We are a small effects studio that films miniatures in several passes and lays the passes over each other. We need a motorised camera crane on a track that repeats a programmed move; our own workshop will build it.

1. Quantity: one rig, with no repeat order planned.
2. Camera: 4 kg today, up to 10 kg later. Its base is 90 mm wide with a 3/8-16 socket, and the lens axis lies 72.5 mm above it. The focus ring has module 0.8 teeth. Accessories use 15 mm rods at 60 mm centres, 85 mm below the lens axis.
3. Track: at least 1.1 m of travel at 300 mm/s. Gauge and rail as on our other dolly track: 25 mm round rail, 620 mm between centres.
4. Boom: swings at least 130° each way at 20°/s and lifts at 10°/s. The lens must reach every height from 400 to 1,100 mm above the floor, and the camera must stay level as it rises.
5. Head: at least 140° of pan in all and 40° of tilt up and down, both at 45°/s. Focus at 90°/s.
6. Repeated passes must agree within 1 mm at the lens.
7. When the stop button cuts the power, the camera must stay where it is.
8. The track must fit a floor strip of 2.5 by 0.8 m. The whole rig may weigh 130 kg.
9. Power comes from our floor case, which gives 48 V and 24 V DC and also holds the controller. The studio is indoors and dry.
10. Materials, bought parts and outside work should stay under 25,000 euros.

Our workshop welds, mills, turns, grinds and routes. Within a day's drive are foundries, tube benders, plastics moulders, gear cutters, laser and water-jet cutters, printing bureaus, electronics assemblers and finishing firms.

## Design

**What the boom has to carry**

The lift is the hard axis, so I size it first. I allow 14 kg for the head and its carrier without a camera, 10 kg for the heaviest camera and 10 kg for the arms. These are estimates until the parts are weighed.

The camera must stay level. A vertical column would do that, but it needs long guides and stands high beside the set. A single boom with a levelling motor adds another axis whose error shows in the picture. A parallelogram levels the head with four pivots and no motor, so I take that.

From 26° below level to 36° above it, 700 mm of rise needs arms of 700/(sin 36° + sin 26°) = 682 mm. With the rear pivots 540 mm behind the swing axis, such arms would bring the pan axis down at 242 mm, over a table that reaches 270 mm forward. Arms of 885 mm keep the pan axis 345 to 514 mm ahead of the swing axis. The rise becomes 908 mm, and the lens travels from about 351 to 1,259 mm above the floor.

With the boom level, the moment at the rear pivots is (24 × 0.885 + 10 × 0.4425) × 9.81 = 252 N m. A counterweight on a 0.4 m tail would weigh 64 kg, which breaks the 130 kg limit. A gearbox at the pivot would need that torque with almost no play, which is expensive. A screw jack 282 mm along the arm turns the moment into about 890 N.

Two 300 N gas springs act on the lower arm 165 mm from its pivot and take 600 × 0.165 = 99 N m. Even without a camera the head and arms outweigh them, so the screw is always pressed the same way and its play never shows.

**The jack**

Between its pins the jack runs from 617 to 908 mm. I use a 16 x 5 ball screw, a 2:1 toothed belt and a servo whose 3:1 gearhead gives 1.5 N m. That makes 3 N m on the screw, or 2π × 3/0.005 = 3,770 N before losses. At 70% it is 2,640 N, and at the shortest lever, 240 mm, still 630 N m. With the boom level, 10°/s asks for 49 mm/s: 590 rpm at the screw and about 3,550 at the motor.

The stop button decides where the brake goes. A brake on the motor would be useless after a belt failure, so a 2 N m spring brake sits on the screw itself. It holds 2π × 2/0.005 = 2,510 N against 930 N with both gas springs gone. An encoder on the screw reveals a broken belt.

**Arms and frame**

The upper arm is a 55 x 3 mm aluminium tube. If the gas springs fail, the 24 kg at its tip bends it at the jack's fork with 235 N × 0.603 m = 142 N m, about 26 MPa across the section with the pin hole. Even tripled at the hole's edge, that is a third of the alloy's 240 MPa yield. The tip sags about 2.2 mm, the same on every pass with the same camera. The lower arm is two flat bars, so the jack can pass between them.

Each of the four arm pivots has two 6004 bearings, 72 mm between centres, clamped on a 20 mm steel axle. Two side frames of 40 x 3 mm tube lean back from the table to the rear pivots. Welding them would pull the pivot bores out of line. I clamp the tubes to flat gussets and tighten everything with the axles in place. One half-clamp profile serves 24 times.

**Track and swing**

Ball bearings run directly on the rails, so these are hardened shaft. They are hollow, 25 x 14 mm, which saves about 2.6 kg a rail. V-shaped trucks guide on one rail. Plain rollers ride on the other, so a small gauge error can't bind the carriage.

A rack drives the carriage. Reaching 300 mm/s in half a second takes 96 kg × 0.6 m/s² = 58 N plus rolling drag. The gear motor's 10 N m on a 25.5 mm pinion radius gives 390 N.

With an assumed 20 N of drag in rollers and gearhead, a carriage cut off at full speed would run on by ½ × 96 × 0.3²/20 = 0.22 m. So a 0.2 N m spring brake sits between the motor and its encoder. Through the 30:1 gearhead it puts 6 N m on the pinion, less than the gearhead's 10, which makes 235 N. That holds the carriage on a slope of up to 14° and cuts the run-on to 18 mm, plus what the motor's rotor and the brake's delay add.

The swing runs on a preloaded slewing ring with 8 N m of drag. I allow 15 kg m² of inertia, so reaching 20°/s in half a second adds about 10 N m. The motor's 12 N m through an 18:108 gear pair gives 72 N m.

Here the 1 mm target decides the gearing. The mesh has 0.06 mm of play at 81 mm radius, or 0.042°, and the gearhead's 6 arcmin becomes 0.017° at the ring. Together that is 0.5 mm at the pan axis with the boom level, and about 0.8 mm at the front of a lens that points straight ahead. The ring's drag keeps the turret from rattling in that play. The gearhead's pinion would bend its shaft away from the mesh, so it gets a bearing of its own. The ring slides on one dowel in a slot until it runs true to the gear; then I bolt it and fit the second dowel.

**The head**

Pan and tilt must also hold without power. Brakes would add weight at the boom's tip, so both axes use single-start worms with a 3.6° lead angle, which lock at rest. Belt, spur pair and worm give 36/16 × 40/17 × 64 = 339:1. The motor's 0.18 N m becomes 61 N m in theory and about 16 N m at a worm friction of 0.15. A 10 kg camera 60 mm out of balance needs 6 N m. Disc springs preload the worm bearings, and eccentric bushes turn the worms into mesh and take up wear.

The yoke has one leg, which leaves the camera's other side open. The price is that most of the pan range lies to one side: 30° one way from the boom and 130° the other. The camera sits between fences 90.1 mm apart and slides 15 mm for balance. The focus drive swings round a lens rod into mesh.

**Making one**

For a single rig, any mould or pattern would cost more than its part. Most flat parts are laser-cut plate, drilled in jigs. Arms, frame tubes and ties are sawn stock. Mills and lathes make the seats, spigots and shafts. The yoke is a box of dowelled plates, which avoids a casting. Gears are hobbed outside. Aluminium stays bare in a dry studio, except for the swing drive's cover, which is painted black. Motors, ring, screw, worm sets, bearings and switches are bought.

**Cables, assembly, service**

No cable passes through the swing axis. Four sockets at the table's tail and one under the deck each have their own key, so no plug fits the wrong one. The head's trunk runs through the upper arm and unplugs at the yoke. The floor cables follow the tail, so the operator must keep their path clear.

The ladder track is built and levelled first, then the carriage and the rack mesh. Ring, table, jack and swing drive follow, then side frames, arms, uprights, head and camera. The jack and the head are built on the bench. Belts are tensioned by shifting their motors, and the carriage lifts off the rails for transport.

**Check against the brief**

- Quantity: met; no part needs a mould or pattern.
- 10 kg camera: the sums above cover lift, upper arm and tilt; the whole rig is to be tested with that load. Camera, rod and lens-gear sizes: met, with a 3/8-16 screw, the lens axis 72.5 mm above the slide, 15 mm rods at 60 mm centres 85 mm below it, and 0.8 module teeth.
- Track travel: met, 1,314 mm between buffers and about 1,270 between switches. Gauge and rail: met, 620 and 25 mm.
- Swing: met, 150° each way against 130°. Lens height: met, 351 to 1,259 mm against 400 to 1,100, level throughout.
- Pan: met with today's camera, 160° against 140°, mostly to one side; a longer camera may lose some of it, so the studio must tell me its length. Tilt: met, 45° each way against 40°.
- Speeds: to be tested. They ask up to 4,000 rpm of the axis motors and 4,800 rpm of the focus motor.
- Passes within 1 mm: to be tested. Swing play alone can use most of it. The rack mesh adds 0.15 mm, and the track gearhead's play, not yet specified, comes on top. All plays must be added up before release; if they pass 1 mm, the swing's gear mesh, which gives most of its play, must be set closer, and its gearhead may need less play too.
- Holding without power: met, at rest, for the lift and the track by their brakes. The run-on of both from full speed is to be tested. The swing has no brake and relies on friction; this and the worms' run-on and hold under vibration are to be tested. The ring's drag alone lets a full-speed swing run on by ½ × 15 × 0.349²/8 = 0.114 rad, or 6.5°, which is a miss: its motor needs a spring brake before release, gentle enough for its gearhead, at the price of a socket with more pins, as all 12 are in use and it needs two more. Behind the encoder only 13 mm are free, as the rear foot's screw and its key pass there, so a shorter motor or another place for the brake has to be worked out.
- Floor strip: met, about 2.18 by 0.69 m against 2.5 by 0.8. Mass: not shown. I estimate 112 kg, or 118 kg with the 10 kg camera, against 130, but the 22 kg in it for the track is used up by rails, rack, ties and end blocks alone. The parts' masses must be added up before release; to be weighed.
- Supply: met at 48 V, where the five axis motors deliver about 23 + 7 + 63 + 2 × 48 = 189 W at the speeds asked, or 4 A before their own losses, against a 15 A fuse, and at 24 V. There, focus, lift brake, camera and switches draw 2.05 A and the track's brake 0.33 A, in all 2.38 A; a swing brake of the same size would make it 2.71 A, still under the 3 A fuse.
- Price: not costed; quotes must be added up against the 25,000 euros before anything is ordered. Stock sections, flat plate and the clamped frame serve it.

The main weakness is that only weight keeps the carriage on its rails. With the boom raised across the track, I estimate that a push of 140 N at the top lifts a roller; this is to be tested. Before release the carriage must be held down to its rails, by catches that come off for transport, and the track to the floor. For the same reason the head must never be lowered onto anything. Before release the jack must be made unable to pull the boom down, and the lift must stop on contact; this still leaves about (252 − 99)/0.885 = 173 N on whoever or whatever is below, or 252/0.885 = 285 N if the gas springs have failed. Whether people must be shut out from under the boom is still to be assessed. With the head off, the springs' 99 N m outweigh the arms' 10 × 0.4425 × 9.81 = 43 N m and such a jack won't hold the boom down, so before the head comes off, a strap from the rig's kit ties the front end of the arms to a hand slot in the deck, against (99 − 43)/0.885 = 63 N. The model doesn't show this strap, nor yet the other changes: it still has no brake on the swing motor, no catches for the carriage, no fixings to the floor, a jack that can pull the boom down and no stop on contact. The rail supports leave only 3.5 mm of the rail free from below on each side, so catches and supports have to be worked out together. So has a fork that lets the jack's eye drop free, with a switch that notices it. Whether the floor may be drilled is for the studio to say. The leads under the jack have only a few millimetres to spare at the ends of the lift, and those looped under the head can touch the deck once the lens is down to about 400 mm; both need a new route or more clips before release.

design.py (build123d, millimetres) builds the pieces and their assembly, and ends with product, the parts list, where each made piece names the folder of its shop programs. Its other words: bodies: what moves as one, the first standing still; joins: how the copies of a body hold; joints: a tree, each at 0 in the pose drawn; stops: copies that meet at the end of a range; loops: pins that close a linkage; couples: gears, screws, belts and cables; cables: drawn only; order: each copy with the way it comes from, and how far; show: about six seconds of the product at work; yearly: how many are made in a year; spec: the ratings, loads, sizes and flows of such a product; drives: what moves each axis; tools: tool points with their payload; tolerances: datums, sizes and fits that matter, by piece. Part 1 of 5:

FILE: design.py
"""Motion control camera rig: track, swing, parallelogram lift, pan, tilt and focus."""

import math
from contextlib import contextmanager

from build123d import *


# ---- Pose
HEADING = 50  # boom, from the ties
LIFT = 7.5  # boom, above level
PAN = 40  # lens, left of the boom
SWING_SPAN, LIFT_RANGE, PAN_RANGE, TILT_SPAN, FOCUS_SPAN = 150, (-26, 36), (-30, 130), 45, 150

# ---- Track
GAUGE, TRACK_X, TRACK_Y = 620, 38, 248  # film track gauge; the track's middle, from the swing axis
RAIL_D, RAIL_WALL, RAIL_Z = 25, 5.5, 75  # hollow hardened shaft 25 x 14
TIE_PITCH, TIES, TIE = 335, 7, 20
SUPPORT_W, SUPPORT_T, SUPPORT_Z, SUPPORT_TOP = 64, 20, 12, 65
FOOT_X, FOOT_SOLE, LOCK_X, LOCK_Z, TIE_SCREW_X = 16, 2, 28, 31, -16
END_FACE = 1022  # from the track's middle to the end blocks
END_W, END_H, END_OUT, END_IN = 60, 50, 25, 100  # end block: along the rail, high, outside and inside the rail
RAIL_SEAT, TUBE_SEAT, RAIL_BOLT, TUBE_BOLT, BUFFER_X = 45, 55, 25, 72, 68
TUBE_D, TUBE_WALL = 40, 3  # end tubes and frame tubes
BUFFER, SWITCH_L, SWITCH_GAP, STOP_PILLAR, MAGNET = 20, 30, 2, 20, (10, 5)
ANCHOR_W = 60
SHOE_W, SHOE_L, SHOE_GAP, SHOE_HEEL, SHOE_SOLE, SHOE_SCREWS = 20, 70, 17, 30, 12, (10, 28)
MODULE, RACK, RACK_Z, RACK_TEETH = 1.5, 15, 70, 413  # of the track's and the swing's teeth; the rack's section and underside
RACK_PITCH = math.pi * MODULE
RACK_STUD, RACK_STUD_SEAT = 72, 8  # M6 studs on the ties carry the rack and set its mesh

# ---- Carriage
DECK_W, DECK_L, DECK_T, DECK_Z = 610, 710, 15, 155
DECK_UNDER = DECK_Z - DECK_T
HAND_SLOTS = [(x, y) for x in (-268, 268) for y in (-175, 250)]
TRUCK_Y, TRUCK_T = 335, 20
ROLLER_D, ROLLER_W, SHIM = 30, 9, 1  # bearing 6200
ROLLER_R = (RAIL_D + ROLLER_D) / 2  # from the rail's axis to a roller's
VEE_W, VEE_NOSE, VEE_SCREW = 100, 16, 22
FLAT_X, FLAT_W, FLAT_Z, FLAT_NOTCH, FLAT_SCREW, FLAT_SWITCH = 277.5, 55, 62, 24, 15.5, (-18.5, RAIL_Z)
MAGNET_X = TRACK_X + GAUGE / 2 - FLAT_X - FLAT_SWITCH[0]
ROLLER_SPACER = TRACK_X + GAUGE / 2 - ROLLER_W / 2 - FLAT_X - FLAT_W / 2
POST_D, POST_L, POST_XS = 16, 104, (TRACK_X - GAUGE / 2 + BUFFER_X, 234)
POST_Y = TRUCK_Y + TRUCK_T / 2 - POST_D / 2
DRIVE_Y, DRIVE_TEETH = 133, 34
DRIVE_R = MODULE * DRIVE_TEETH / 2
DRIVE_Z = RACK_Z + RACK - MODULE + DRIVE_R
BRACKET_X, BRACKET_W, BRACKET_T, BRACKET_Z, BRACKET_SCREW = 16, 80, 12, 74, 28
CLIP_DROP, CLIPS = 7.5, [(150, -225, 170), (-135, -135, 115), (150, 255, 180), (-130, 235, -140)]  # under the deck: x, y, heading
TRACK_PANEL_X, TRACK_PANEL_W, TRACK_PANEL_SCREW = -300, 50, 16  # the track drive's socket, under the deck
PILOT, MOTOR_PCD = 32, 44  # flanges of the large gear motors: pilot of the track's and the swing's, bolt circle of the track's and the lift's

# ---- Swing
RING_D, RING_BODY, RING_RACE, RING_BORE, RING_FLANGE, RING_H = 520, 440, 410, 340, 10, 25
RING_OUTER_R, RING_INNER_R, RING_HOLES = 234, 187, 12
RING_DOWEL, RING_DOWEL_SEAT, RING_DOWEL_HOLE, RING_SLOT = (10, 20), 11, 11.5, 6  # two dowels keep the ring centred on the gear: one in a round hole of the deck, one in a radial slot
SWING_TEETH, PINION_TEETH, SWING_BACKLASH = 108, 18, 0.02  # backlash of each wheel, in modules
GEAR_H, GEAR_FACE, GEAR_WEB, GEAR_PILOT, GEAR_BORE, GEAR_SCREW_R = 22, 16, 10, 50, 36, 45
PINION_Z, PINION_FACE, PINION_HUB, PINION_BORE, PINION_KEY, PINION_KEYWAY = 160, 18, 12, 12, 4, 1.8
PINION_R, PINION_ANGLE = MODULE * (SWING_TEETH + PINION_TEETH) / 2, -115
PINION_COLLAR, PINION_JOURNAL, PINION_LOCK = 2, 20, 31  # the swing pinion runs in a bearing 6804 of its own
HOUSING_D, HOUSING_SPIGOT, HOUSING_BORE, HOUSING_SEAT, SWING_PCD = 58, 38, 28, (7.5, 4.5), 47
TABLE_T = 15
TABLE_Z = DECK_Z + RING_H + TABLE_T
TABLE_EDGE = [(-340, 125), (-300, 180), (245, 140), (270, 115)]
TABLE_SCREW_ANGLES = (15, 45, 135, 165, 195, 225, 315, 345)
STEADY_SCREWS = [(-258, side * 148) for side in (-1, 1)]  # run down onto the deck for transport
COVER_D, COVER_T, COVER_SCREW_R, COVER_ANGLES = 244, 8, 108, (-75, 30, 145, 195)
DOG_R, SWING_STOP_ANGLE, SWING_FLAG_ANGLE = 155, 158, 153.5
SWING_LIMIT, SWING_HOME = (140, 150), (126, 128)  # radius and angle of the two switches, each over its own circle of flags
SWING_MOTOR_Z, SWING_CAP_Z, PROP_U = 101, 160, -98
SWING_CANS = {"first stage": (58, 26, 70), "adapter": (58, 96, 27), "motor": (58, 123, 83), "end shield": (56, 206, 14), "encoder": (44, 220, 22)}  # diameter, start, length
BUNG_D, BUNG_T, BUNG_ANGLE, LIFT_BUNG_Z = 14, 4, 30, 103  # plugs over the clamp screws of the motors' pinions
PLUG_POST = (12, 34, 64)
PLUG_SCREWS = [(22, 24), (22, 48)]  # across, up
PANEL_U, PANEL_W, PANEL_H, PANEL_FOOT, PANEL_T, PANEL_R = -360, 130, 42, 50, 2, 2
SOCKET_VS, SOCKET_Z, PANEL_SCREW_U, PANEL_SCREW_V = (-45, -15, 15, 45), 26, 41, 30
SOCKET_D, SOCKET_FLATS, SOCKET_BORE, SOCKET_BACK, PANEL_PLAY = 18, 16.5, 15, 52, 0.25  # push-pull connectors of size 3B, M18 x 1
SOCKET_KEYS = {"Swing": (0,), "Lift": (-15, 15), "Signal": (-30, 30), "Head": (-45, 45), "Track": (-60, 60)}  # no plug enters another's socket
BASE_BOX = (-25, 62)

# ---- Frame
PIVOT_U, PIVOT_Z, PIVOT_GAP = -540, 1026, 210  # upper rear pivot: behind the swing axis, high; down to the lower one
FRAME_V = 95  # from the boom's middle to the frame tubes
DIAGONAL_ANGLE, LEG_ANGLE = 43, 20.5  # from upright
DIAGONAL_REACH = (PIVOT_Z - TABLE_Z) / math.cos(math.radians(DIAGONAL_ANGLE))
LEG_REACH = (PIVOT_Z - PIVOT_GAP - TABLE_Z) / math.cos(math.radians(LEG_ANGLE))
FRONT_FOOT_U = PIVOT_U + DIAGONAL_REACH * math.sin(math.radians(DIAGONAL_ANGLE))
REAR_FOOT_U = PIVOT_U + LEG_REACH * math.sin(math.radians(LEG_ANGLE))
FRONT_FOOT, REAR_FOOT, SPIGOT, FOOT_PIN, FOOT_SEAT, REAR_BOLT_U = 50, 80, 40, 20, 19, 5
DIAGONAL_CLAMPS, LEG_CLAMPS, LOW_CLAMP = (46, 98, 346), (46, 98), 493  # along the tubes, from their pivots
CLAMP_L, CLAMP_H, CLAMP_T, CLAMP_BOLT, SPLIT = 70, 27.5, 12, 27, 0.5
GUSSET_T, GUSSET_EAR = 6, 37
GUSSET_V = FRAME_V - CLAMP_H  # its outer face
BLOCK_BACK, BLOCK_FRONT, BLOCK_T, BLOCK_RECESS, RECESS_D = 25, 32, 45, 20, 28
BLOCK_PIN, GUSSET_BORE, LEAD_IN = 28, 24, 0.6  # each pivot block is spigoted and pinned in its tube
TRUNK_CLIP = 18  # from a bolt of the far gusset to the trunk
AXLE_D, AXLE_SHORT = 20, 0.3  # the axles end short, so that their screws clamp the bearings

# ---- Arms
ARM, ARM_D, ARM_WALL, ARM_RISE, ARM_PAST = 885, 55, 3, 64, 55  # the tube lies ARM_RISE above its pivots
HUB_W, HUB_BEARING, HUB_BORE = 84, 12, 36  # bearings 6004
SLEEVE_PLAY, LOCATING_PIN, SLEEVE_PIN = 0.05, 6, 4  # the sleeves are bonded in, not squeezed; pins set the arm's length
CROSS_L, CROSS_NOTCH, NOTCH_Z = 96, 19, 68
CAP_H, CAP_T, CAP_BOLT = 40, 15, 34
CAP_U, CAP_V = (CROSS_L - CAP_T) / 2, (HUB_W - CAP_T) / 2
FORK_U, FORK_T, FORK_PIN, FORK_GAP = 282, 20, 56, 33
BAR_H, BAR_T, BAR_START, BAR_SCREWS = 45, 10, 42, (57, 85)
LINK_H, LINK_L = 56, 100
SPRING_U, SPRING_EYE, SPRING_BODY, SPRING_ROD = 165, 10, 310, 295
SPRING_SPACER = GUSSET_V - HUB_W / 2 - SPRING_EYE
SHELF_U, SHELF_V, SHELF_T, SUPPLY = (-70, 52), (22, 102), 3, (120, 55, 38)
SUPPLY_AT, SUPPLY_SCREW, STRAP_U, STRAP_W = (-9, 73), 45, 757, 25
EXIT_U, EXIT_D, TRUNK_D, FEED_D = 690, 30, 11, 6  # where the two cables leave the upper arm

# ---- Jack, from its foot pivot
JACK_U, JACK_Z = -224, 295
JACK_TUBE, JACK_WALL, JACK_TOP = 45, 3, 470
PUSH_D, PUSH_WALL, PUSH_L = 32, 2, 475
JACK_FOOT, JACK_FOOT_H, JACK_FOOT_BORE, JACK_BOSS, JACK_BOLT, TRUNNION_SEAT = 78, 40, 22, 25, 31, 19
GUIDE_L, GUIDE_SCREW = 25, 12
EYE_UP, EYE_DOWN, EYE_SPIGOT, EYE_PIN = 14, 26, 35, 46
SCREW_D, SCREW_LEAD, SCREW_SHOULDER, SCREW_TOP, NUT_D, NUT_L, NUT_NOSE, SCREW_GUIDE = 16, 5, -4, 440, 32, 40, 12, 11
CARRIER_L, CARRIER_SPIGOT, CARRIER_PIN = 22, 25, 13
JACK_PLATE, JACK_SPACER, BRAKE_L, BRAKE_R, LIFT_PILOT = 6, 22, 32, 31, 26
BRAKE_PLATE, ENCODER_D, ENCODER_T, ENCODER_R, ENCODER_PIN = 5.8, 34, 9, 22, (6, 21)
JACK_BELT_Z, TRUNNION_LOCK, FORK_LOCK, NUT_LOCK_Z = -38, 30, 30, 7
ANGLE_V, ANGLE_H, ANGLE_FOOT, ANGLE_T, ANGLE_L, ANGLE_SCREW = 40.2, 115, 45, 10, 60, (18, 28)
LIMIT_BOX, LIMIT_Z, LIMIT_SCREWS, LIMIT_FLOOR = (46, 30, 70), 355, [(-10, 20), (10, -10)], 17
LOW_LIMIT_Z, HIGH_LIMIT_Z = 52, 399  # they trip 0.6 degrees past the lift's range, and the nut stops 2 degrees past it

# ---- Upright, from the upper front pivot
UPRIGHT_V, UPRIGHT_T = 45, 10
UPRIGHT_BACK, UPRIGHT_FRONT, UPRIGHT_TOP, UPRIGHT_BOTTOM, UPRIGHT_NOSE, UPRIGHT_CHIN = -31, 43, 27, -237, 163, -15
PAN_U, PAN_Z = 169, -82  # the middle of the yoke's beam
PAN_BLOCK_U, PAN_BLOCK_Z, PAN_BOLT, PAN_BLOCK_BOLTS = (90, 146), (-4, 34), (126, 12), [(100, -32), (100, 32), (139, 0)]
SPINDLE_PLATE_T, SPINDLE_NOSE, STOP_R, STOP_ANGLE, PAN_HOME_ANGLE = 12, 31, 47, 225, 205

# ---- Yoke, from the pan axis
YOKE_BOX, YOKE_INNER, YOKE_T, YOKE_BACK = 64, 90, 10, 60  # beam and leg across; between the L plates; plates; ends past the axes
LEG_X, TILT_Z = 120, -170
YOKE_H, YOKE_Y = YOKE_BOX / 2, YOKE_INNER / 2
TOP_PLATE, BOTTOM_PLATE = LEG_X + YOKE_H, LEG_X - YOKE_H + YOKE_T  # their lengths from their axes
OUTER_PLATE, INNER_PLATE = YOKE_H - YOKE_T - TILT_Z, -YOKE_H - TILT_Z
TOP_SCREWS, BOTTOM_SCREWS, OUTER_SCREWS, INNER_SCREWS = (-48, 30, 140), (-48, 30, 86), (-48, 60, 170), (-48, 30, 118)
YOKE_DOWEL, DOWEL_OFF = (5, 20), 21  # two in each edge of a wall, so far inside its end screws
END_COVER_T, END_COVER_SCREW, LEAD_HOLE, LEAD_Z = 2, 25, 8, -12
SHAFT_D, COLLAR_D, YOKE_WINDOW, YOKE_BEARING = 25, 29, 34, 7  # bearings 6805
WORM_MODULE, WORM_D, WORM_L, WHEEL_TEETH, WHEEL_FACE, WHEEL_W = 1.25, 20, 30, 64, 14, 20
WORM_PLAY = 0.005  # off each flank of the worm: the film of grease that is left once the mesh is set
BUSH_D, BUSH_FLANGE, BUSH_THROW, BUSH_PINS, BUSH_LOCK = 32, (36, 4), 0.4, 13, 6  # eccentric bushes carry the worms' bearings
DISC, DISC_FITTED = (10.2, 20, 0.8), 1.05  # DIN 2093 B 20, 1.35 high when free: 590 N on the worm's bearings, against 500 N of thrust at peak torque
LAY_FLOAT, MOTOR_SHIFT = 0.8, 0.75  # end play of the lay shafts; travel of the motors each way
WORM_HELIX = math.degrees(math.asin(WORM_MODULE / WORM_D))
WORM_LEAD = math.pi * WORM_MODULE / math.cos(math.radians(WORM_HELIX))
WORM_X = (WORM_D + WORM_LEAD * WHEEL_TEETH / math.pi) / 2
SPUR_MODULE, SPUR_TEETH, LAY_TEETH, SPUR_FACE, SPUR_HUB, SPUR_Y = 1, 40, 17, 7, 9, -39.5
LAY_OFF, WORM_WINDOW, LAY_WINDOW = 4, 20, 13
LAY_X = WORM_X + math.sqrt((SPUR_MODULE * (SPUR_TEETH + LAY_TEETH) / 2) ** 2 - LAY_OFF**2)
HEAD_BELT_Y, HEAD_MOTOR_PCD, HEAD_PILOT = -62.5, 28, 15
KEY_W, KEY_H, KEY_L, KEY_SEAT, KEY_HUB = 8, 7, 20, 4, 3.3  # DIN 6885
BOX, BOX_WALL, LID_T, BOX_SCREW, GLAND_Z = (72, 56, 60), 3, 4, 10, 36
LID_SCREWS = [(x, y) for x in (-31, 31) for y in (-23, 23)]
BOARD, BOARD_T, BOARD_Z, BOARD_HOLES = (52, 46), 1.6, 11, [(x, y) for x in (-22, 22) for y in (-19, 19)]
HEAD_BOX_Y, HEAD_BOX_Z = 8, -38
HEAD_PLUGS, PLUG_H = {"trunk": (0, 16), "pan": (-14, 4), "tilt": (9, 4), "focus": (-11, -4)}, 7  # on the head board
LEAD_CLIP_Y, LEAD_CLIP_Z, LEAD_CLIP = -22, -215, 11  # the focus lead's clip, on the leg

# ---- Cradle, from the tilt axis
CRADLE_T, CRADLE_W, CRADLE_GAP, CRADLE_Z = 15, 100, 2, -132.5
CRADLE_X = LEG_X - YOKE_H - CRADLE_GAP  # the side plate's outer face
CRADLE_SCREWS, TILT_STOP_R, FLANGE_D, FLANGE_T, FLANGE_R = (-36, 0, 36), 34, 50, 6, 19.5
BASE_X, BASE_Y = -48, (-100, 60)
FLAG_TRACK, FLAG_SPAN = 20, TILT_SPAN + 3  # the relief that the tilt home switch looks into
CAMERA_W, CAMERA_SCREW_Y, CAMERA_SOCKET = 90, -25, 5.5  # tripod socket to ISO 1222
SLIDE_W, SLIDE_L, SLIDE_T, FENCE_H, FENCE_PLAY, CAMERA_SCREW_SEAT, CAMERA_SCREW_BORE = 100, 150, 25, 3, 0.1, 10.5, 16  # the screw stands 4.5 proud
SLIDE_Y, SLIDE_TRAVEL, SLIDE_SCREW = 15, 15, 25  # the slide stands at its rear end, where the camera still clears the upright
GUIDE_PIN, GUIDE_PIN_SEAT, GUIDE_PIN_YS, GUIDE_PLAY = (8, 20), 12, (-60, 15), 0.08
ROD_D, ROD_GAUGE, ROD_DROP, ROD_SEAT, ROD_L, ROD_SCREW_Y = 15, 60, 85, 45, 100, 55  # 15 mm lightweight support standard
ROD_Z = CRADLE_Z + SLIDE_T / 2
LENS_Z = ROD_Z + ROD_DROP
FOCUS_MODULE, LENS_TEETH, FOCUS_TEETH, FOCUS_ANGLE, FOCUS_Y, FOCUS_FACE = 0.8, 96, 30, -90, 97, 10
FOCUS_R = FOCUS_MODULE * (LENS_TEETH + FOCUS_TEETH) / 2
FOCUS_PLATE_Y, FOCUS_PLATE_T, FOCUS_PCD, FOCUS_BOSS, ROD_CLAMP_L, ROD_CLAMP_H, ROD_CLAMP_BOLT = 108, 8, 18, 28, 36, 12, 12.5

# ---- Threads and standard parts
PITCH = {3: 0.5, 4: 0.7, 5: 0.8, 6: 1, 8: 1.25, 10: 1.5, 12: 1.75}
CLEAR = {3: 3.4, 4: 4.5, 5: 5.5, 6: 6.6, 8: 9, 10: 11, 12: 13.5}
SOCKET_HEAD = {3: (5.5, 2.5), 4: (7, 3), 5: (8.5, 4), 6: (10, 5), 8: (13, 6), 10: (16, 8)}  # head, key
SMALL_KEY = {3: (2, 1.5), 4: (2.5, 2), 5: (3, 2.5), 6: (4, 3), 8: (5, 4)}  # of countersunk screws, of set screws
HEXAGON = {6: (10, 4, 5.2), 8: (13, 5.3, 6.8), 10: (16, 6.4, 8.4), 12: (18, 7.5, 10.8)}  # across flats, head, nut
WASHER = {3: (3.2, 7, 0.5), 6: (6.4, 12, 1.6), 12: (13, 24, 2.5)}
BEARINGS = {"6200": (10, 16.4, 30, 9), "6004": (20, 27, 42, 12), "7001": (12, 17.1, 28, 8), "6805": (25, 28.8, 37, 7), "6804": (20, 23.8, 32, 7), "7000": (10, 15.1, 26, 8), "688": (8, 10.6, 16, 5)}  # bore, inner ring, outside, width
T5 = dict(pitch=5, land=0.42, back=0.6, tooth=1.2, root=2.6, tip=1.8, width=10, teeth=54, wheels=(32, 16))
GT2 = dict(pitch=2, land=0.25, back=0.4, tooth=0.7, root=1.1, tip=0.6, width=6, teeth=68, wheels=(36, 16))
BACKLASH = 0.05  # of each other wheel, in modules
EDGE_BREAK = 0.4  # on plates too large for the tumbler
FIT = 0.02  # off a shaft that slides into a reamed hole
PRESS = 0.02  # off the seat of a bearing's outer ring: N7
SOCKET_PLAY, SPIGOT_PLAY = 0.3, 0.2  # of a tube in its block, of a plug in a tube

UP, DOWN, EAST, WEST, NORTH, SOUTH = (0, 0, 1), (0, 0, -1), (1, 0, 0), (-1, 0, 0), (0, 1, 0), (0, -1, 0)
ON, UNDER, FROM_CORNER = (Align.CENTER, Align.CENTER, Align.MIN), (Align.CENTER, Align.CENTER, Align.MAX), (Align.MIN, Align.MIN, Align.MIN)
SIDES = (-1, 1)


# ======== Features that many pieces share


def at(origin, z=UP, x=None):
    """A place, with the directions of its z and x."""
    if x is None:
        x = NORTH if abs(Vector(z).normalized().X) > 0.9 else Vector(EAST) - Vector(z).normalized() * Vector(z).normalized().X
    return Plane(origin, x_dir=x, z_dir=z).location


def polar(r, angle):
    return r * math.cos(math.radians(angle)), r * math.sin(math.radians(angle))


def circle_of(r, count, start=0):
    return [polar(r, start + 360 * k / count) for k in range(count)]


def on_face(z, points, way=UP):
    return [at((x, y, z), way) for x, y in points]


def drilled(d, depth, *places):
    """Holes that run against each place's z."""
    with Locations(*places):
        Cylinder(d / 2, depth, align=UNDER, mode=Mode.SUBTRACT)


def pointed(d, depth, *places):
    """Blind holes that end in the drill's point."""
    drilled(d, depth, *places)
    with Locations(*[place * Pos(0, 0, -depth) for place in places]):
        Cone(0, d / 2, 0.3 * d, align=UNDER, mode=Mode.SUBTRACT)


def tapped(m, depth, *places):
    """Blind threads, with the core drilled two pitches further."""
    drilled(m, depth, *places)
    pointed(round(m - PITCH[m] + 0.01, 1), depth + 2 * PITCH[m], *places)


def countersunk(m, depth, *places):
    """For ISO 10642 heads."""
    drilled(CLEAR[m], depth, *places)
    with Locations(*places):
        Cone(m / 2, 1.12 * m, 0.62 * m, align=UNDER, mode=Mode.SUBTRACT)


def turned(*steps, start=0, bore=0, edge=0.5):
    """Steps of (diameter, length) along z, with the ends' edges broken."""
    points, z = [], start
    for d, length in steps:
        points += [(d / 2, z), (d / 2, z + length)]
        z += length
    if edge:
        points = [(points[0][0] - edge, start), (points[0][0], start + edge), *points[1:-1], (points[-1][0], z - edge), (points[-1][0] - edge, z)]
    with BuildSketch(Plane.XZ) as section:
        Polygon((bore / 2, start), *points, (bore / 2, z), align=None)
    revolve(section.sketch, Axis.Z)


def seat(d, depth, *places, edge=0.4):
    """Bores with a lead-in."""
    drilled(d, depth, *places)
    with Locations(*places):
        Cone(d / 2, d / 2 + edge, edge, align=UNDER, mode=Mode.SUBTRACT)


def bored(d, z, depth, way=UP, edge=0.4):
    """A seat on the z axis."""
    seat(d, depth, at((0, 0, z), way), edge=edge)


def eased(d, length, *places):
    """Through bores with a lead-in at each end."""
    seat(d, length, *places, edge=LEAD_IN)
    seat(d, length, *[place * at((0, 0, -length), DOWN) for place in places], edge=LEAD_IN)


def break_edges(plate):
    """All round both of its faces."""
    levels = plate.edges().group_by(Axis.Z)
    chamfer(levels[0] + levels[-1], EDGE_BREAK)


def hexagon(flats, z, height, mode=Mode.ADD):
    with BuildSketch(Plane.XY.offset(z)) as outline:
        RegularPolygon(flats / 2, 6, major_radius=False)
    extrude(outline.sketch, height, mode=mode)


def tube(d, wall, length):
    with BuildSketch() as section:
        Circle(d / 2)
        Circle(d / 2 - wall, mode=Mode.SUBTRACT)
    extrude(section.sketch, length)


def gear_outline(module, teeth, backlash=BACKLASH):
    """20 degree involute teeth, the first one on x."""
    pitch_r, pressure = module * teeth / 2, math.radians(20)
    base, root, tip = pitch_r * math.cos(pressure), pitch_r - 1.25 * module, pitch_r + module
    involute = lambda angle: math.tan(angle) - angle
    half = lambda r: math.degrees((math.pi / 2 - backlash) / teeth + involute(pressure) - involute(math.acos(min(base / r, 1))))
    low = max(base, root)
    radii = [low + (tip - low) * (k / 4) ** 1.5 for k in range(5)]
    edges = []
    for k in range(teeth):
        mid, step = 360 * k / teeth, 360 / teeth
        point = lambda r, side, shift=0: Vector(polar(r, mid + shift + side * half(r)))
        for side in SIDES:
            edges.append(Edge.make_spline([point(r, side) for r in radii]))
            if root < base:
                edges.append(Edge.make_line(point(root, side), point(base, side)))
        edges.append(Edge.make_three_point_arc(point(tip, -1), polar(tip, mid), point(tip, 1)))
        edges.append(Edge.make_three_point_arc(point(root, 1), polar(root, mid + step / 2), point(root, -1, step)))
    return Face(Wire(edges))


def belt_layout(belt):
    """Pitch radii, the distance between the pulleys, and the slope and length of each run."""
    r1, r2 = (n * belt["pitch"] / math.tau for n in belt["wheels"])
    length = belt["teeth"] * belt["pitch"]
    centres = length / 3
    for _ in range(20):
        slope = math.asin((r1 - r2) / centres)
        centres = (length - r1 * (math.pi + 2 * slope) - r2 * (math.pi - 2 * slope)) / (2 * math.cos(slope))
    return r1, r2, centres, slope, centres * math.cos(slope)


def belt_point(belt, s, out):
    """The point s along a belt, clockwise from the top of its large pulley, and out from its pitch line."""
    r1, r2, centres, slope, run = belt_layout(belt)
    wrap = r2 * (math.pi - 2 * slope)
    if s < run:
        return (r1 + out) * math.sin(slope) + s * math.cos(slope), (r1 + out) * math.cos(slope) - s * math.sin(slope)
    if s < run + wrap:
        turn = math.pi / 2 - slope - (s - run) / r2
        return centres + (r2 + out) * math.cos(turn), (r2 + out) * math.sin(turn)
    s -= run + wrap
    if s < run:
        return centres + (r2 + out) * math.sin(slope) - s * math.cos(slope), -(r2 + out) * math.cos(slope) - s * math.sin(slope)
    turn = slope - math.pi / 2 - (s - run) / r1
    return (r1 + out) * math.cos(turn), (r1 + out) * math.sin(turn)


def pulley_turns(belt):
    """How far the large and the small pulley are turned, so that their grooves take the belt's teeth."""
    r1, r2, _, slope, run = belt_layout(belt)
    return math.degrees(math.pi / 2 - slope + belt["pitch"] / 2 / r1), math.degrees(math.pi / 2 - slope - (belt["pitch"] / 2 - run) / r2)


# ---- Places that follow from the sizes
LIFT_MOTOR_X = -belt_layout(T5)[2]
HEAD_MOTOR_X = LAY_X + math.sqrt(belt_layout(GT2)[2] ** 2 - LAY_OFF**2)
HUB_SEAT, YOKE_SEAT, WORM_SEAT, PINION_SEAT = (round(BEARINGS[size][2] - PRESS, 2) for size in ("6004", "6805", "7000", "6804"))
LAY_SEAT = round(BEARINGS["688"][2] - PRESS / 2, 2)
END_TUBE = GAUGE - 2 * (END_IN - TUBE_SEAT + 1)
GLANDS = [at((0, side * BOX[1] / 2, GLAND_Z), (0, side, 0)) for side in SIDES]
SUPPLY_SCREWS = [(side * SUPPLY_SCREW, 0) for side in SIDES]
FOCUS_SCREWS = circle_of(FOCUS_PCD / 2, 2, 45)
PINION_AT = polar(PINION_R, PINION_ANGLE)
FOCUS_AT = polar(FOCUS_R, FOCUS_ANGLE)
FOCUS_ARM = math.hypot(FOCUS_AT[0] - ROD_GAUGE / 2, FOCUS_AT[1] + ROD_DROP)
FOCUS_LEAN = math.degrees(math.atan2(ROD_GAUGE / 2 - FOCUS_AT[0], FOCUS_AT[1] + ROD_DROP))
TIE_YS = [TIE_PITCH * (k - (TIES - 1) / 2) for k in range(TIES)]
RACK_SCREWS = [end * (END_FACE - SHOE_GAP - SHOE_L + x) for end in SIDES for x in SHOE_SCREWS]
RACK_STUDS = [y + (SUPPORT_T + TIE) / 2 for y in TIE_YS[1:-1]]
VEE_FACE = ROLLER_R * math.sqrt(2) - (ROLLER_R - ROLLER_W / 2 - SHIM) * math.sqrt(2)  # where the V's faces would meet, above the rail's axis
VEE_AXLES = [at((side * ROLLER_R / math.sqrt(2), ROLLER_R / math.sqrt(2), TRUCK_T / 2), (side, -1, 0), UP) * Pos(0, 0, -ROLLER_W / 2 - SHIM) for side in SIDES]
TRUCK_SCREWS = [(x, side * TRUCK_Y) for x in (TRACK_X - GAUGE / 2 - VEE_SCREW, TRACK_X - GAUGE / 2 + VEE_SCREW, FLAT_X - FLAT_SCREW, FLAT_X + FLAT_SCREW) for side in SIDES]
POSTS = [(x, side * POST_Y) for x in POST_XS for side in SIDES]
BRACKET_SCREWS = [(BRACKET_X + BRACKET_T / 2, DRIVE_Y + side * BRACKET_SCREW) for side in SIDES]
MOTOR_SCREWS = circle_of(MOTOR_PCD / 2, 4, 45)
LIFT_SCREWS = circle_of(MOTOR_PCD / 2, 4)  # between and beside the belt's runs, where a key reaches them
SWING_SCREWS = circle_of(SWING_PCD / 2, 4, 45)
RING_DOWELS = circle_of(RING_OUTER_R, 2)
PANEL_SCREWS, TRACK_PANEL_SCREWS = ([(PANEL_SCREW_U, side * v) for side in SIDES] for v in (PANEL_SCREW_V, TRACK_PANEL_SCREW))
SWING_STOPS = [polar(DOG_R, 90 + side * SWING_STOP_ANGLE) for side in SIDES]
SWING_FLAGS = [polar(r, 90 + angle + side * SWING_FLAG_ANGLE) for (r, angle), side in ((SWING_LIMIT, -1), (SWING_HOME, 0), (SWING_LIMIT, 1))]
SWING_SWITCHES = [polar(*SWING_LIMIT), polar(*SWING_HOME)]
TABLE_SCREWS = [polar(RING_INNER_R, angle) for angle in TABLE_SCREW_ANGLES]
COVER_SCREWS = [polar(COVER_SCREW_R, angle) for angle in COVER_ANGLES]
FOOT_BOLTS = [(u, side * FRAME_V) for u in (FRONT_FOOT_U, REAR_FOOT_U + REAR_BOLT_U) for side in SIDES]
ANGLE_SCREWS = [(JACK_U + along * ANGLE_SCREW[0], side * (ANGLE_V + ANGLE_SCREW[1])) for along in SIDES for side in SIDES]
JACK_BOLTS = [(x * JACK_BOLT, y * JACK_BOLT) for x in SIDES for y in SIDES]
BRAKE_SCREWS = circle_of(BRAKE_R, 3)
ENCODER_SCREWS = circle_of(ENCODER_R, 2, 90)
HEAD_MOTOR_SCREWS = circle_of(HEAD_MOTOR_PCD / 2, 4, 45)
PAN_STOPS = [polar(STOP_R, STOP_ANGLE + 90 - end + side * 16) for end, side in zip(PAN_RANGE, (1, -1))]
PAN_HOME = polar(STOP_R, PAN_HOME_ANGLE)
BUSHES = [(WORM_X, BUSH_THROW), (LEG_X + BUSH_THROW, TILT_Z + WORM_X)]
WORM_BEARING_Y = YOKE_Y - BUSH_FLANGE[1]
WORM_SHOULDER = WORM_BEARING_Y - SHIM - 2 * DISC_FITTED
LAY_SHAFTS = [(LAY_X, -LAY_OFF), (LEG_X - LAY_OFF, TILT_Z + LAY_X)]
HEAD_MOTORS = [(HEAD_MOTOR_X, 0), (LEG_X, TILT_Z + HEAD_MOTOR_X)]
JACK_BORE = JACK_TUBE - 2 * JACK_WALL
PUSH_BORE = PUSH_D - 2 * PUSH_WALL
BOSS_SCREWS = [at((*polar(JACK_TUBE / 2, angle), JACK_FOOT_H / 2 + JACK_BOSS / 2), (*polar(1, angle), 0)) for angle in (0, 90, 180, 270)]
GUIDE_SCREWS = [at((side * JACK_TUBE / 2, side * GUIDE_SCREW, JACK_TOP - GUIDE_L / 2), (side, 0, 0)) for side in SIDES]
SPINDLE_COLLAR = PAN_BLOCK_Z[0] - SPINDLE_PLATE_T - PAN_Z
SPINDLE_TOP = PAN_BLOCK_Z[1] + SPINDLE_PLATE_T - PAN_Z
JOURNAL = (SHAFT_D - FIT, YOKE_BOX - AXLE_SHORT)
FLANGE_Z = YOKE_H + CRADLE_GAP + CRADLE_T
LAY_END, LAY_FACE = HEAD_BELT_Y - 11.5, SPUR_FACE + 1
BASE_SCREWS = [(CRADLE_X - CRADLE_T / 2, y) for y in CRADLE_SCREWS]


def dowels_between(screws):
    return screws[0] + DOWEL_OFF, screws[-1] - DOWEL_OFF


def along_walls(top, bottom, outer, inner):
    """Points of an L plate that lie on the edges of the four walls."""
    mid = YOKE_H - YOKE_T / 2
    return [(x, mid) for x in top] + [(x, -mid) for x in bottom] + [(LEG_X + mid, TILT_Z + z) for z in outer] + [(LEG_X - mid, TILT_Z + z) for z in inner]


WALL_SCREWS = (TOP_SCREWS, BOTTOM_SCREWS, OUTER_SCREWS, INNER_SCREWS)
YOKE_SCREWS, YOKE_DOWELS = along_walls(*WALL_SCREWS), along_walls(*map(dowels_between, WALL_SCREWS))


def on_diagonal(s, across=0):
    """A point of the side frame, from the upper pivot."""
    (du, dz), (nu, nz) = polar(s, DIAGONAL_ANGLE - 90), polar(across, DIAGONAL_ANGLE)
    return du + nu, dz + nz


def on_leg(s, across=0):
    (du, dz), (nu, nz) = polar(s, LEG_ANGLE - 90), polar(across, LEG_ANGLE)
    return du + nu, dz + nz - PIVOT_GAP


GUSSET_BOLTS = [on_diagonal(s, side * CLAMP_BOLT) for s in DIAGONAL_CLAMPS for side in SIDES] + [on_leg(s, side * CLAMP_BOLT) for s in LEG_CLAMPS for side in SIDES]


# ======== Track


def make_rail():
    half = END_FACE + RAIL_SEAT
    with BuildPart() as rail:
        tube(RAIL_D, RAIL_WALL, 2 * half)
        drilled(6, RAIL_D / 2, *[at((0, -RAIL_D / 2, half + y), SOUTH) for y in TIE_YS])  # M6, for the supports
        drilled(CLEAR[8], RAIL_D, *[at((0, RAIL_D / 2, half + side * (END_FACE + RAIL_BOLT)), NORTH) for side in SIDES])
    return rail.part


def make_rail_support():
    half, skirt, crown = SUPPORT_W / 2, SUPPORT_Z + 10, 9
    with BuildPart() as support:
        with BuildSketch():
            Polygon((-half, SUPPORT_Z), (half, SUPPORT_Z), (half, skirt), (LOCK_X, skirt), (LOCK_X, LOCK_Z + 9), (crown, SUPPORT_TOP), (-crown, SUPPORT_TOP), (-half, skirt), align=None)
            with Locations((0, RAIL_Z)):
                Circle(RAIL_D / 2, mode=Mode.SUBTRACT)
        extrude(amount=SUPPORT_T)
        drilled(CLEAR[6], RAIL_Z, at((0, SUPPORT_Z, SUPPORT_T / 2), SOUTH))
        tapped(8, 28, at((FOOT_X, SUPPORT_Z, SUPPORT_T / 2), SOUTH))  # levelling foot
        drilled(6, LOCK_X - FOOT_X, at((LOCK_X, LOCK_Z, SUPPORT_T / 2), EAST))  # its lock screw
        tapped(6, 13, at((TIE_SCREW_X, SUPPORT_Z + TIE / 2, 0), DOWN))
    return support.part


def make_tie():
    with BuildPart() as tie:
        Box(GAUGE + SUPPORT_W - 4, TIE, TIE)
        drilled(CLEAR[6], TIE, *[at((side * GAUGE / 2 + TIE_SCREW_X, TIE / 2, 0), NORTH) for side in SIDES])
        drilled(CLEAR[6], TIE, at((0, 0, TIE / 2)))  # for the rack's stud
    return tie.part


def make_end_block():
    with BuildPart() as block:
        with Locations((-END_OUT, 0, -END_H / 2)):
            Box(END_OUT + END_IN, END_W, END_H, align=FROM_CORNER)
        drilled(RAIL_D + SOCKET_PLAY, RAIL_SEAT + 1, at((0, 0, 0), SOUTH))
        drilled(TUBE_D + SOCKET_PLAY, TUBE_SEAT, at((END_IN, END_W / 2, 0), EAST))
        drilled(CLEAR[8], END_H, *on_face(END_H / 2, [(0, RAIL_BOLT), (TUBE_BOLT, END_W / 2)]))
        drilled(6, END_W / 2, at((BUFFER_X, 0, 0), SOUTH))  # M6, for the buffer
        pointed(MAGNET[0] + 0.1, MAGNET[1] + 0.2, at((MAGNET_X, 0, 0), SOUTH))  # for the limit switch's magnet
    return block.part


def make_end_tube():
    half = END_TUBE / 2
    with BuildPart() as end:
        tube(TUBE_D, TUBE_WALL, 2 * half)
        drilled(CLEAR[8], TUBE_D, *[at((0, TUBE_D / 2, half + side * (GAUGE / 2 - TUBE_BOLT)), NORTH) for side in SIDES], at((TUBE_D / 2, 0, half), EAST))
    return end.part


def make_rack_anchor():
    with BuildPart() as anchor:
        Box(END_W, END_H, ANCHOR_W)
        drilled(TUBE_D + SOCKET_PLAY, ANCHOR_W, at((0, 0, ANCHOR_W / 2)))
        drilled(CLEAR[8], END_W, at((END_W / 2, 0, 0), EAST))  # the draw bolt that keeps the rack taut
        drilled(6, END_H / 2, at((0, END_H / 2, ANCHOR_W / 4), NORTH))  # M6, its lock screw on the tube
    return anchor.part


def make_rack_shoe():
    """From its toe, and from the rack's underside."""
    heel = SHOE_L - SHOE_HEEL
    with BuildPart() as shoe:
        with BuildSketch():
            Polygon((0, -SHOE_SOLE), (SHOE_L, -SHOE_SOLE), (SHOE_L, RACK + 2), (heel, RACK + 2), (heel, 0), (0, 0), align=None)
        extrude(amount=SHOE_W)
        drilled(8, SHOE_HEEL, at((SHOE_L, RAIL_Z - RACK_Z, SHOE_W / 2), EAST))
        drilled(CLEAR[5], SHOE_SOLE, *[at((x, -SHOE_SOLE, SHOE_W / 2), SOUTH) for x in SHOE_SCREWS])
    return shoe.part


# ======== Carriage


def make_deck():
    with BuildPart() as deck:
        with BuildSketch():
            RectangleRounded(DECK_W, DECK_L, 8)
            with Locations(*HAND_SLOTS):
                SlotOverall(130, 30, rotation=90, mode=Mode.SUBTRACT)
        extrude(amount=DECK_T)
        break_edges(deck)
        eased(GEAR_PILOT, DECK_T, at((0, 0, DECK_T)))  # the gear's pilot
        with BuildSketch(Plane.XY.offset(DECK_T)):  # the slot takes up what the dowels' distance strays
            with Locations(RING_DOWELS[0]):
                SlotCenterToCenter(RING_SLOT, RING_DOWEL[0])
        extrude(amount=-RING_DOWEL_HOLE, mode=Mode.SUBTRACT)
        pointed(RING_DOWEL[0], RING_DOWEL_HOLE, at((*RING_DOWELS[1], DECK_T)))
        countersunk(8, DECK_T, *on_face(DECK_T, TRUCK_SCREWS + POSTS))
        eased(8, DECK_T, *on_face(DECK_T, circle_of(RING_OUTER_R, RING_HOLES, 15) + circle_of(GEAR_SCREW_R, 4, 45) + SWING_FLAGS))
        seat(6, DECK_T, *on_face(0, SWING_STOPS, DOWN))
        countersunk(6, DECK_T, *on_face(DECK_T, BRACKET_SCREWS))
        tapped(5, 10, *on_face(0, [(TRACK_PANEL_X + x, DRIVE_Y + y) for x, y in TRACK_PANEL_SCREWS], DOWN))
    return deck.part


def make_vee_truck():
    top, half = DECK_UNDER - RAIL_Z, VEE_W / 2
    right = [(VEE_NOSE - VEE_FACE, VEE_NOSE), (half, half + VEE_FACE), (half, top)]
    with BuildPart() as truck:
        with BuildSketch():
            Polygon(*right, *[(-x, y) for x, y in reversed(right)], align=None)
        extrude(amount=TRUCK_T)
        tapped(8, 15, *VEE_AXLES)
        tapped(8, 17, *[at((side * VEE_SCREW, top, TRUCK_T / 2), NORTH) for side in SIDES])
    return truck.part


def make_flat_truck():
    with BuildPart() as truck:
        with BuildSketch():
            with Locations((0, FLAT_Z)):
                Rectangle(FLAT_W, DECK_UNDER - FLAT_Z, align=(Align.CENTER, Align.MIN))
                Circle(FLAT_NOTCH / 2, mode=Mode.SUBTRACT)
        extrude(amount=TRUCK_T)
        tapped(10, 20, at((FLAT_W / 2, RAIL_Z + ROLLER_R, TRUCK_T / 2), EAST))
        tapped(8, 17, *[at((side * FLAT_SCREW, DECK_UNDER, TRUCK_T / 2), NORTH) for side in SIDES])
        drilled(8, TRUCK_T, at((*FLAT_SWITCH, TRUCK_T)))  # M8 x 1, for the limit switch
    return truck.part


def make_roller_spacer():
    with BuildPart() as spacer:
        turned((22, ROLLER_SPACER - 4), (16, 4), bore=10.2)
    return spacer.part


def make_stop_post():
    with BuildPart() as post:
        turned((POST_D, POST_L), edge=1)
        tapped(8, 17, at((0, 0, POST_L)))
    return post.part


def make_drive_bracket():
    with BuildPart() as bracket:
        with BuildSketch() as outline:
            with Locations((0, BRACKET_Z - DRIVE_Z)):
                Rectangle(BRACKET_W, DECK_UNDER - BRACKET_Z, align=(Align.CENTER, Align.MIN))
            chamfer(outline.vertices().group_by(Axis.Y)[0], 16)
            Circle(PILOT / 2 + 0.15, mode=Mode.SUBTRACT)
        extrude(amount=BRACKET_T)
        countersunk(5, BRACKET_T, *on_face(BRACKET_T, MOTOR_SCREWS))
        tapped(6, 17, *[at((side * BRACKET_SCREW, DECK_UNDER - DRIVE_Z, BRACKET_T / 2), NORTH) for side in SIDES])
    return bracket.part


def keyed_pinion(teeth, backlash, hub, m, lock_z):
    """hub: its steps of (diameter, length); a set screw of size m stands at lock_z."""
    length = PINION_FACE + sum(step[1] for step in hub)
    with BuildPart() as pinion:
        extrude(gear_outline(MODULE, teeth, backlash), PINION_FACE, UP)
        turned(*hub, start=PINION_FACE, edge=0)
        chamfer(pinion.edges().sort_by(Axis.Z)[-1], 0.5)
        bored(PINION_BORE, length, length)
        bored(PINION_BORE, 0, length, DOWN)
        Box(PINION_BORE / 2 + PINION_KEYWAY, PINION_KEY, length, align=(Align.MIN, Align.CENTER, Align.MIN), mode=Mode.SUBTRACT)  # keyway to DIN 6885, JS9
        drilled(m, hub[-1][0] / 2, at((0, hub[-1][0] / 2, lock_z), NORTH))
    return pinion.part


def make_track_pinion():
    return keyed_pinion(DRIVE_TEETH, BACKLASH, [(22, PINION_HUB)], 5, PINION_FACE + PINION_HUB / 2)


# ======== Swing


def make_swing_gear():
    with BuildPart() as gear:
        turned((GEAR_PILOT - FIT, 6), (140, GEAR_H - GEAR_FACE), start=-6, edge=0)
        chamfer(gear.edges().sort_by(Axis.Z)[0], 0.5)
        extrude(Pos(0, 0, GEAR_H - GEAR_FACE) * gear_outline(MODULE, SWING_TEETH, SWING_BACKLASH), GEAR_FACE, UP)
        drilled(120, GEAR_H - GEAR_WEB, at((0, 0, GEAR_H)))
        bored(GEAR_BORE, GEAR_WEB, GEAR_H, edge=1)
        drilled(CLEAR[8], GEAR_WEB, *on_face(GEAR_WEB, circle_of(GEAR_SCREW_R, 4, 45)))
    return gear.part


def make_swing_pinion():
    return keyed_pinion(PINION_TEETH, SWING_BACKLASH, [(23, PINION_COLLAR), (PINION_JOURNAL - FIT, TABLE_T)], 4, PINION_LOCK)


def make_pinion_housing():
    """It hangs under the cover, and holds the pinion's bearing in line with the gearhead's pilot."""
    top = TABLE_T + COVER_T - 0.5
    with BuildPart() as housing:
        turned((HOUSING_D, TABLE_T), (HOUSING_SPIGOT, top - TABLE_T), bore=HOUSING_BORE)
        bored(PILOT, top, 2.5)
        bored(PINION_SEAT, 0, BEARINGS["6804"][3], DOWN)
        drilled(CLEAR[4], TABLE_T, *on_face(0, SWING_SCREWS, DOWN))
        drilled(*HOUSING_SEAT, *on_face(0, SWING_SCREWS, DOWN))
        drilled(5, HOUSING_D / 2, at((0, HOUSING_D / 2, PINION_LOCK - PINION_FACE - PINION_COLLAR), NORTH))  # the pinion's set screw goes in here
    return housing.part


def make_table():
    with BuildPart() as table:
        with BuildSketch() as outline:
            Polygon(*[(u, -v) for u, v in TABLE_EDGE], *reversed(TABLE_EDGE), align=None)
            fillet(outline.vertices(), 5)
        extrude(amount=TABLE_T)
        break_edges(table)
        drilled(HOUSING_D + 2, TABLE_T, at((*PINION_AT, TABLE_T)))
        countersunk(8, TABLE_T, *on_face(TABLE_T, TABLE_SCREWS))
        drilled(CLEAR[10], TABLE_T, *on_face(TABLE_T, FOOT_BOLTS))
        drilled(8, TABLE_T, *on_face(TABLE_T, ANGLE_SCREWS + SWING_SWITCHES + STEADY_SCREWS))
        drilled(6, TABLE_T, *on_face(TABLE_T, COVER_SCREWS + [(DOG_R, 0), (PROP_U, PINION_AT[1])]))
        drilled(5, TABLE_T, *on_face(TABLE_T, [(PANEL_U + u, v) for u, v in PANEL_SCREWS]))
    return table.part


def make_drive_cover():
    with BuildPart() as cover:
        with BuildSketch():
            Circle(COVER_D / 2)
            with Locations(PINION_AT):
                Circle(HOUSING_SPIGOT / 2 + 0.25, mode=Mode.SUBTRACT)
        extrude(amount=COVER_T)
        drilled(CLEAR[6], COVER_T, *on_face(COVER_T, COVER_SCREWS))  # their play sets the mesh
        drilled(CLEAR[4], COVER_T, *[Pos(*PINION_AT) * Rot(0, 0, PINION_ANGLE) * place for place in on_face(COVER_T, SWING_SCREWS)])
        drilled(4, COVER_T, *on_face(COVER_T, [(BASE_BOX[0] + side * BOX_SCREW, BASE_BOX[1]) for side in SIDES]))
    return cover.part


def make_plug_post():
    thick, wide, high = PLUG_POST
    with BuildPart() as post:
        with Locations((-thick / 2, -thick / 2, 0)):
            Box(thick, wide, high, align=FROM_CORNER)
        drilled(CLEAR[6], high, at((0, 0, high)))
        drilled(CLEAR[4], thick, *[at((thick / 2, y, z), EAST) for y, z in PLUG_SCREWS])
    return post.part


def socket_hole():
    """With two flats, which keep the socket from turning."""
    with BuildSketch() as hole:
        Circle((SOCKET_D + PANEL_PLAY) / 2)
        Rectangle(SOCKET_FLATS + PANEL_PLAY, 2 * SOCKET_D, mode=Mode.INTERSECT)
    return hole.sketch


def socket_angle(width, socket_vs, screws):
    with BuildPart() as panel:
        with BuildSketch(Plane.XZ) as section:
            Polygon((0, 0), (PANEL_FOOT, 0), (PANEL_FOOT, PANEL_T), (PANEL_T, PANEL_T), (PANEL_T, PANEL_H), (0, PANEL_H), align=None)
            fillet(section.vertices().sort_by_distance((PANEL_T, PANEL_T))[0], PANEL_R)
            fillet(section.vertices().sort_by_distance((0, 0))[0], PANEL_R + PANEL_T)
        extrude(amount=width / 2, both=True)
        for v in socket_vs:
            extrude(at((0, v, SOCKET_Z), EAST) * socket_hole(), PANEL_T, EAST, mode=Mode.SUBTRACT)
        drilled(CLEAR[5], PANEL_T, *on_face(PANEL_T, screws))
    return panel.part


def make_socket_panel():
    return socket_angle(PANEL_W, SOCKET_VS, PANEL_SCREWS)


def make_track_panel():
    return socket_angle(TRACK_PANEL_W, [0], TRACK_PANEL_SCREWS)


# ======== Frame


def frame_tube(length):
    with BuildPart() as strut:
        tube(TUBE_D, TUBE_WALL, length)
        drilled(8, TUBE_D, at((0, TUBE_D / 2, FOOT_PIN), NORTH), at((TUBE_D / 2, 0, length - BLOCK_PIN), EAST))  # spring pins
    return strut.part


def make_diagonal():
    return frame_tube(DIAGONAL_REACH - FRONT_FOOT - BLOCK_FRONT)


def make_rear_leg():
    return frame_tube(LEG_REACH - REAR_FOOT - BLOCK_FRONT)


def sole(angle):
    """The table's top, as a foot that leans by this angle sees it."""
    return Rot(0, angle, 0)


def foot(angle, length, bolt_u):
    with BuildPart() as plug:
        turned((TUBE_D, length + TUBE_D), (TUBE_D - 2 * TUBE_WALL - SPIGOT_PLAY, SPIGOT), start=-TUBE_D, edge=1)
        split(bisect_by=Plane(sole(angle)))
        drilled(CLEAR[10], FOOT_SEAT, sole(angle) * Pos(bolt_u, 0, FOOT_SEAT))
        drilled(18, length, sole(angle) * Pos(bolt_u, 0, FOOT_SEAT + length))
        drilled(8, TUBE_D, at((0, TUBE_D / 2, length + FOOT_PIN), NORTH))
    return plug.part


def make_front_foot():
    return foot(DIAGONAL_ANGLE, FRONT_FOOT, 0)


def make_rear_foot():
    return foot(LEG_ANGLE, REAR_FOOT, REAR_BOLT_U)


def make_gusset():
    ear, last, second = GUSSET_EAR, DIAGONAL_CLAMPS[2], DIAGONAL_CLAMPS[1]
    along_diagonal = [(last + 12, -ear), (last + 12, ear), (last - 12, ear), (last - 30, 10), (second + 30, 10), (second + 12, ear), (-BLOCK_BACK, ear), (-BLOCK_BACK, -ear)]
    along_leg = [(-60, 8), (-58, -ear), (140, -ear)]
    with BuildPart() as gusset:
        with BuildSketch() as outline:
            Polygon(*[on_diagonal(*p) for p in along_diagonal], (-50, -45), *[on_leg(*p) for p in along_leg], align=None)
            fillet(outline.vertices(), 4)
        extrude(amount=GUSSET_T)
        break_edges(gusset)
        eased(GUSSET_BORE, GUSSET_T, *on_face(GUSSET_T, [(0, 0), (0, -PIVOT_GAP)]))
        drilled(CLEAR[6], GUSSET_T, *on_face(GUSSET_T, GUSSET_BOLTS))
    return gusset.part

def saddle(d, length, high, thick, bolt, m, gap=SPLIT):
    """Half of a tube clamp. It stops short of the tube's middle, so that its screws squeeze."""
    with BuildPart() as half:
        with BuildSketch() as outline:
            with Locations((0, gap)):
                Rectangle(length, high - gap, align=(Align.CENTER, Align.MIN))
            fillet(outline.vertices().group_by(Axis.Y)[-1], 1.5)
            Circle(d / 2, mode=Mode.SUBTRACT)
        extrude(amount=thick)
        drilled(CLEAR[m], high - gap, *[at((side * bolt, high, thick / 2), NORTH) for side in SIDES])
    return half.part


def make_half_clamp():
    return saddle(TUBE_D, CLAMP_L, CLAMP_H, CLAMP_T, CLAMP_BOLT, 6)


def pivot_block(recess):
    with BuildPart() as block:
        with Locations((-BLOCK_BACK, -CLAMP_L / 2, 0)):
            Box(BLOCK_BACK + BLOCK_FRONT, CLAMP_L, BLOCK_T, align=FROM_CORNER)
        with Locations(at((BLOCK_FRONT, 0, CLAMP_H), EAST)):  # the spigot
            Cylinder((TUBE_D - 2 * TUBE_WALL - SPIGOT_PLAY) / 2, SPIGOT, align=ON)
        chamfer(block.edges().sort_by(Axis.X)[-1], 1)
        drilled(8, TUBE_D, at((BLOCK_FRONT + BLOCK_PIN, TUBE_D / 2, CLAMP_H), NORTH))
        eased(AXLE_D, BLOCK_T - recess, at((0, 0, BLOCK_T - recess)))
        if recess:
            drilled(RECESS_D, recess, at((0, 0, BLOCK_T)))
    return block.part


def make_upper_pivot_block():
    return pivot_block(BLOCK_RECESS)


def make_lower_pivot_block():
    return pivot_block(0)


def axle(half):
    with BuildPart() as shaft:
        turned((AXLE_D - FIT, 2 * (half - AXLE_SHORT)), start=AXLE_SHORT - half, edge=1)
        tapped(8, 20, *[at((0, 0, side * (half - AXLE_SHORT)), (0, 0, side)) for side in SIDES])
    return shaft.part


def make_upper_axle():
    return axle(GUSSET_V + BLOCK_T - BLOCK_RECESS)


def make_lower_axle():
    return axle(GUSSET_V + BLOCK_T)


def make_front_axle():
    return axle(UPRIGHT_V + UPRIGHT_T)


def spacer(d, bore, length):
    with BuildPart() as ring:
        turned((d, length), bore=bore, edge=0.3)
    return ring.part


def axle_spacer(*steps):
    length = sum(step[1] for step in steps)
    with BuildPart() as ring:
        turned(*steps, edge=0.3)
        eased(AXLE_D + 0.3, length, at((0, 0, length)))
    return ring.part


def make_inner_spacer():
    """The hub's bore keeps it in line for the axle; its ends touch the inner rings only."""
    return axle_spacer((26, 2), (HUB_BORE - 0.5, HUB_W - 2 * HUB_BEARING - 4), (26, 2))


def make_rear_spacer():
    """Its spigot holds it in the gusset while the arm goes in."""
    return axle_spacer((27, GUSSET_V - GUSSET_T - HUB_W / 2), (GUSSET_BORE - 0.1, GUSSET_T - 0.5))


def make_front_spacer():
    return spacer(26, AXLE_D + 0.2, UPRIGHT_V - HUB_W / 2)


# ======== Arms


def make_upper_arm():
    with BuildPart() as arm:
        tube(ARM_D, ARM_WALL, ARM + 2 * ARM_PAST)
        drilled(EXIT_D, ARM_D / 2, at((ARM_D / 2, 0, ARM_PAST + EXIT_U), EAST))
        drilled(LOCATING_PIN, ARM_D / 2, *[at((0, -ARM_D / 2, ARM_PAST + u), SOUTH) for u in (0, FORK_U, ARM)])
    return arm.part


def make_cross_block():
    with BuildPart() as block:
        with Locations((0, 0, SPLIT)):
            Box(CROSS_L, HUB_W, ARM_RISE - 2 * SPLIT, align=ON)
        drilled(ARM_D, CROSS_L, at((CROSS_L / 2, 0, ARM_RISE), EAST))  # the arm's seat
        drilled(ARM_D, HUB_W, at((0, HUB_W / 2, 0), NORTH))  # the sleeve's seat
        drilled(2 * CROSS_NOTCH, HUB_W, at((0, HUB_W / 2, NOTCH_Z), NORTH))
        drilled(LOCATING_PIN, ARM_RISE, at((0, 0, ARM_RISE)))  # one pin locates arm and sleeve
        tapped(8, 22, *on_face(ARM_RISE - SPLIT, [(u * CAP_U, v * CAP_BOLT) for u in SIDES for v in SIDES]))
        tapped(8, 22, *on_face(SPLIT, [(u * CAP_BOLT, v * CAP_V) for u in SIDES for v in SIDES], DOWN))
    return block.part


def make_arm_cap():
    return saddle(ARM_D, HUB_W, CAP_H, CAP_T, CAP_BOLT, 8)


def make_pivot_cap():
    """It closes face to face on the cross block, so that its bolts can't pinch the bearing."""
    return saddle(ARM_D, HUB_W, CAP_H, CAP_T, CAP_BOLT, 8, -SPLIT)


def make_pivot_sleeve():
    with BuildPart() as sleeve:
        turned((ARM_D - SLEEVE_PLAY, HUB_W), bore=HUB_BORE)
        pointed(LOCATING_PIN, SLEEVE_PIN + 1, at((0, ARM_D / 2, HUB_W / 2), NORTH))
        bored(HUB_SEAT, HUB_W, HUB_BEARING)
        bored(HUB_SEAT, 0, HUB_BEARING, DOWN)
    return sleeve.part


def make_jack_fork():
    half, bottom, roof = HUB_W / 2, -FORK_PIN - 14, 21.5 - FORK_PIN
    with BuildPart() as fork:
        with BuildSketch() as outline:
            with Locations((0, bottom)):
                Rectangle(2 * half, -bottom - SPLIT, align=(Align.CENTER, Align.MIN))
                Rectangle(FORK_GAP, roof - bottom, align=(Align.CENTER, Align.MIN), mode=Mode.SUBTRACT)
            fillet(outline.vertices().filter_by_position(Axis.Y, bottom - 1, roof + 1), 1.5)
            Circle(ARM_D / 2, mode=Mode.SUBTRACT)
        extrude(amount=FORK_T)
        drilled(12, 2 * half, at((half, -FORK_PIN, FORK_T / 2), EAST))
        drilled(5, -bottom - FORK_PIN, at((FORK_LOCK, bottom, FORK_T / 2), SOUTH))  # set screw, on the pin
        drilled(LOCATING_PIN, -roof, at((0, 0, FORK_T / 2), NORTH))
        tapped(8, 22, *[at((side * CAP_BOLT, -SPLIT, FORK_T / 2), NORTH) for side in SIDES])
    return fork.part
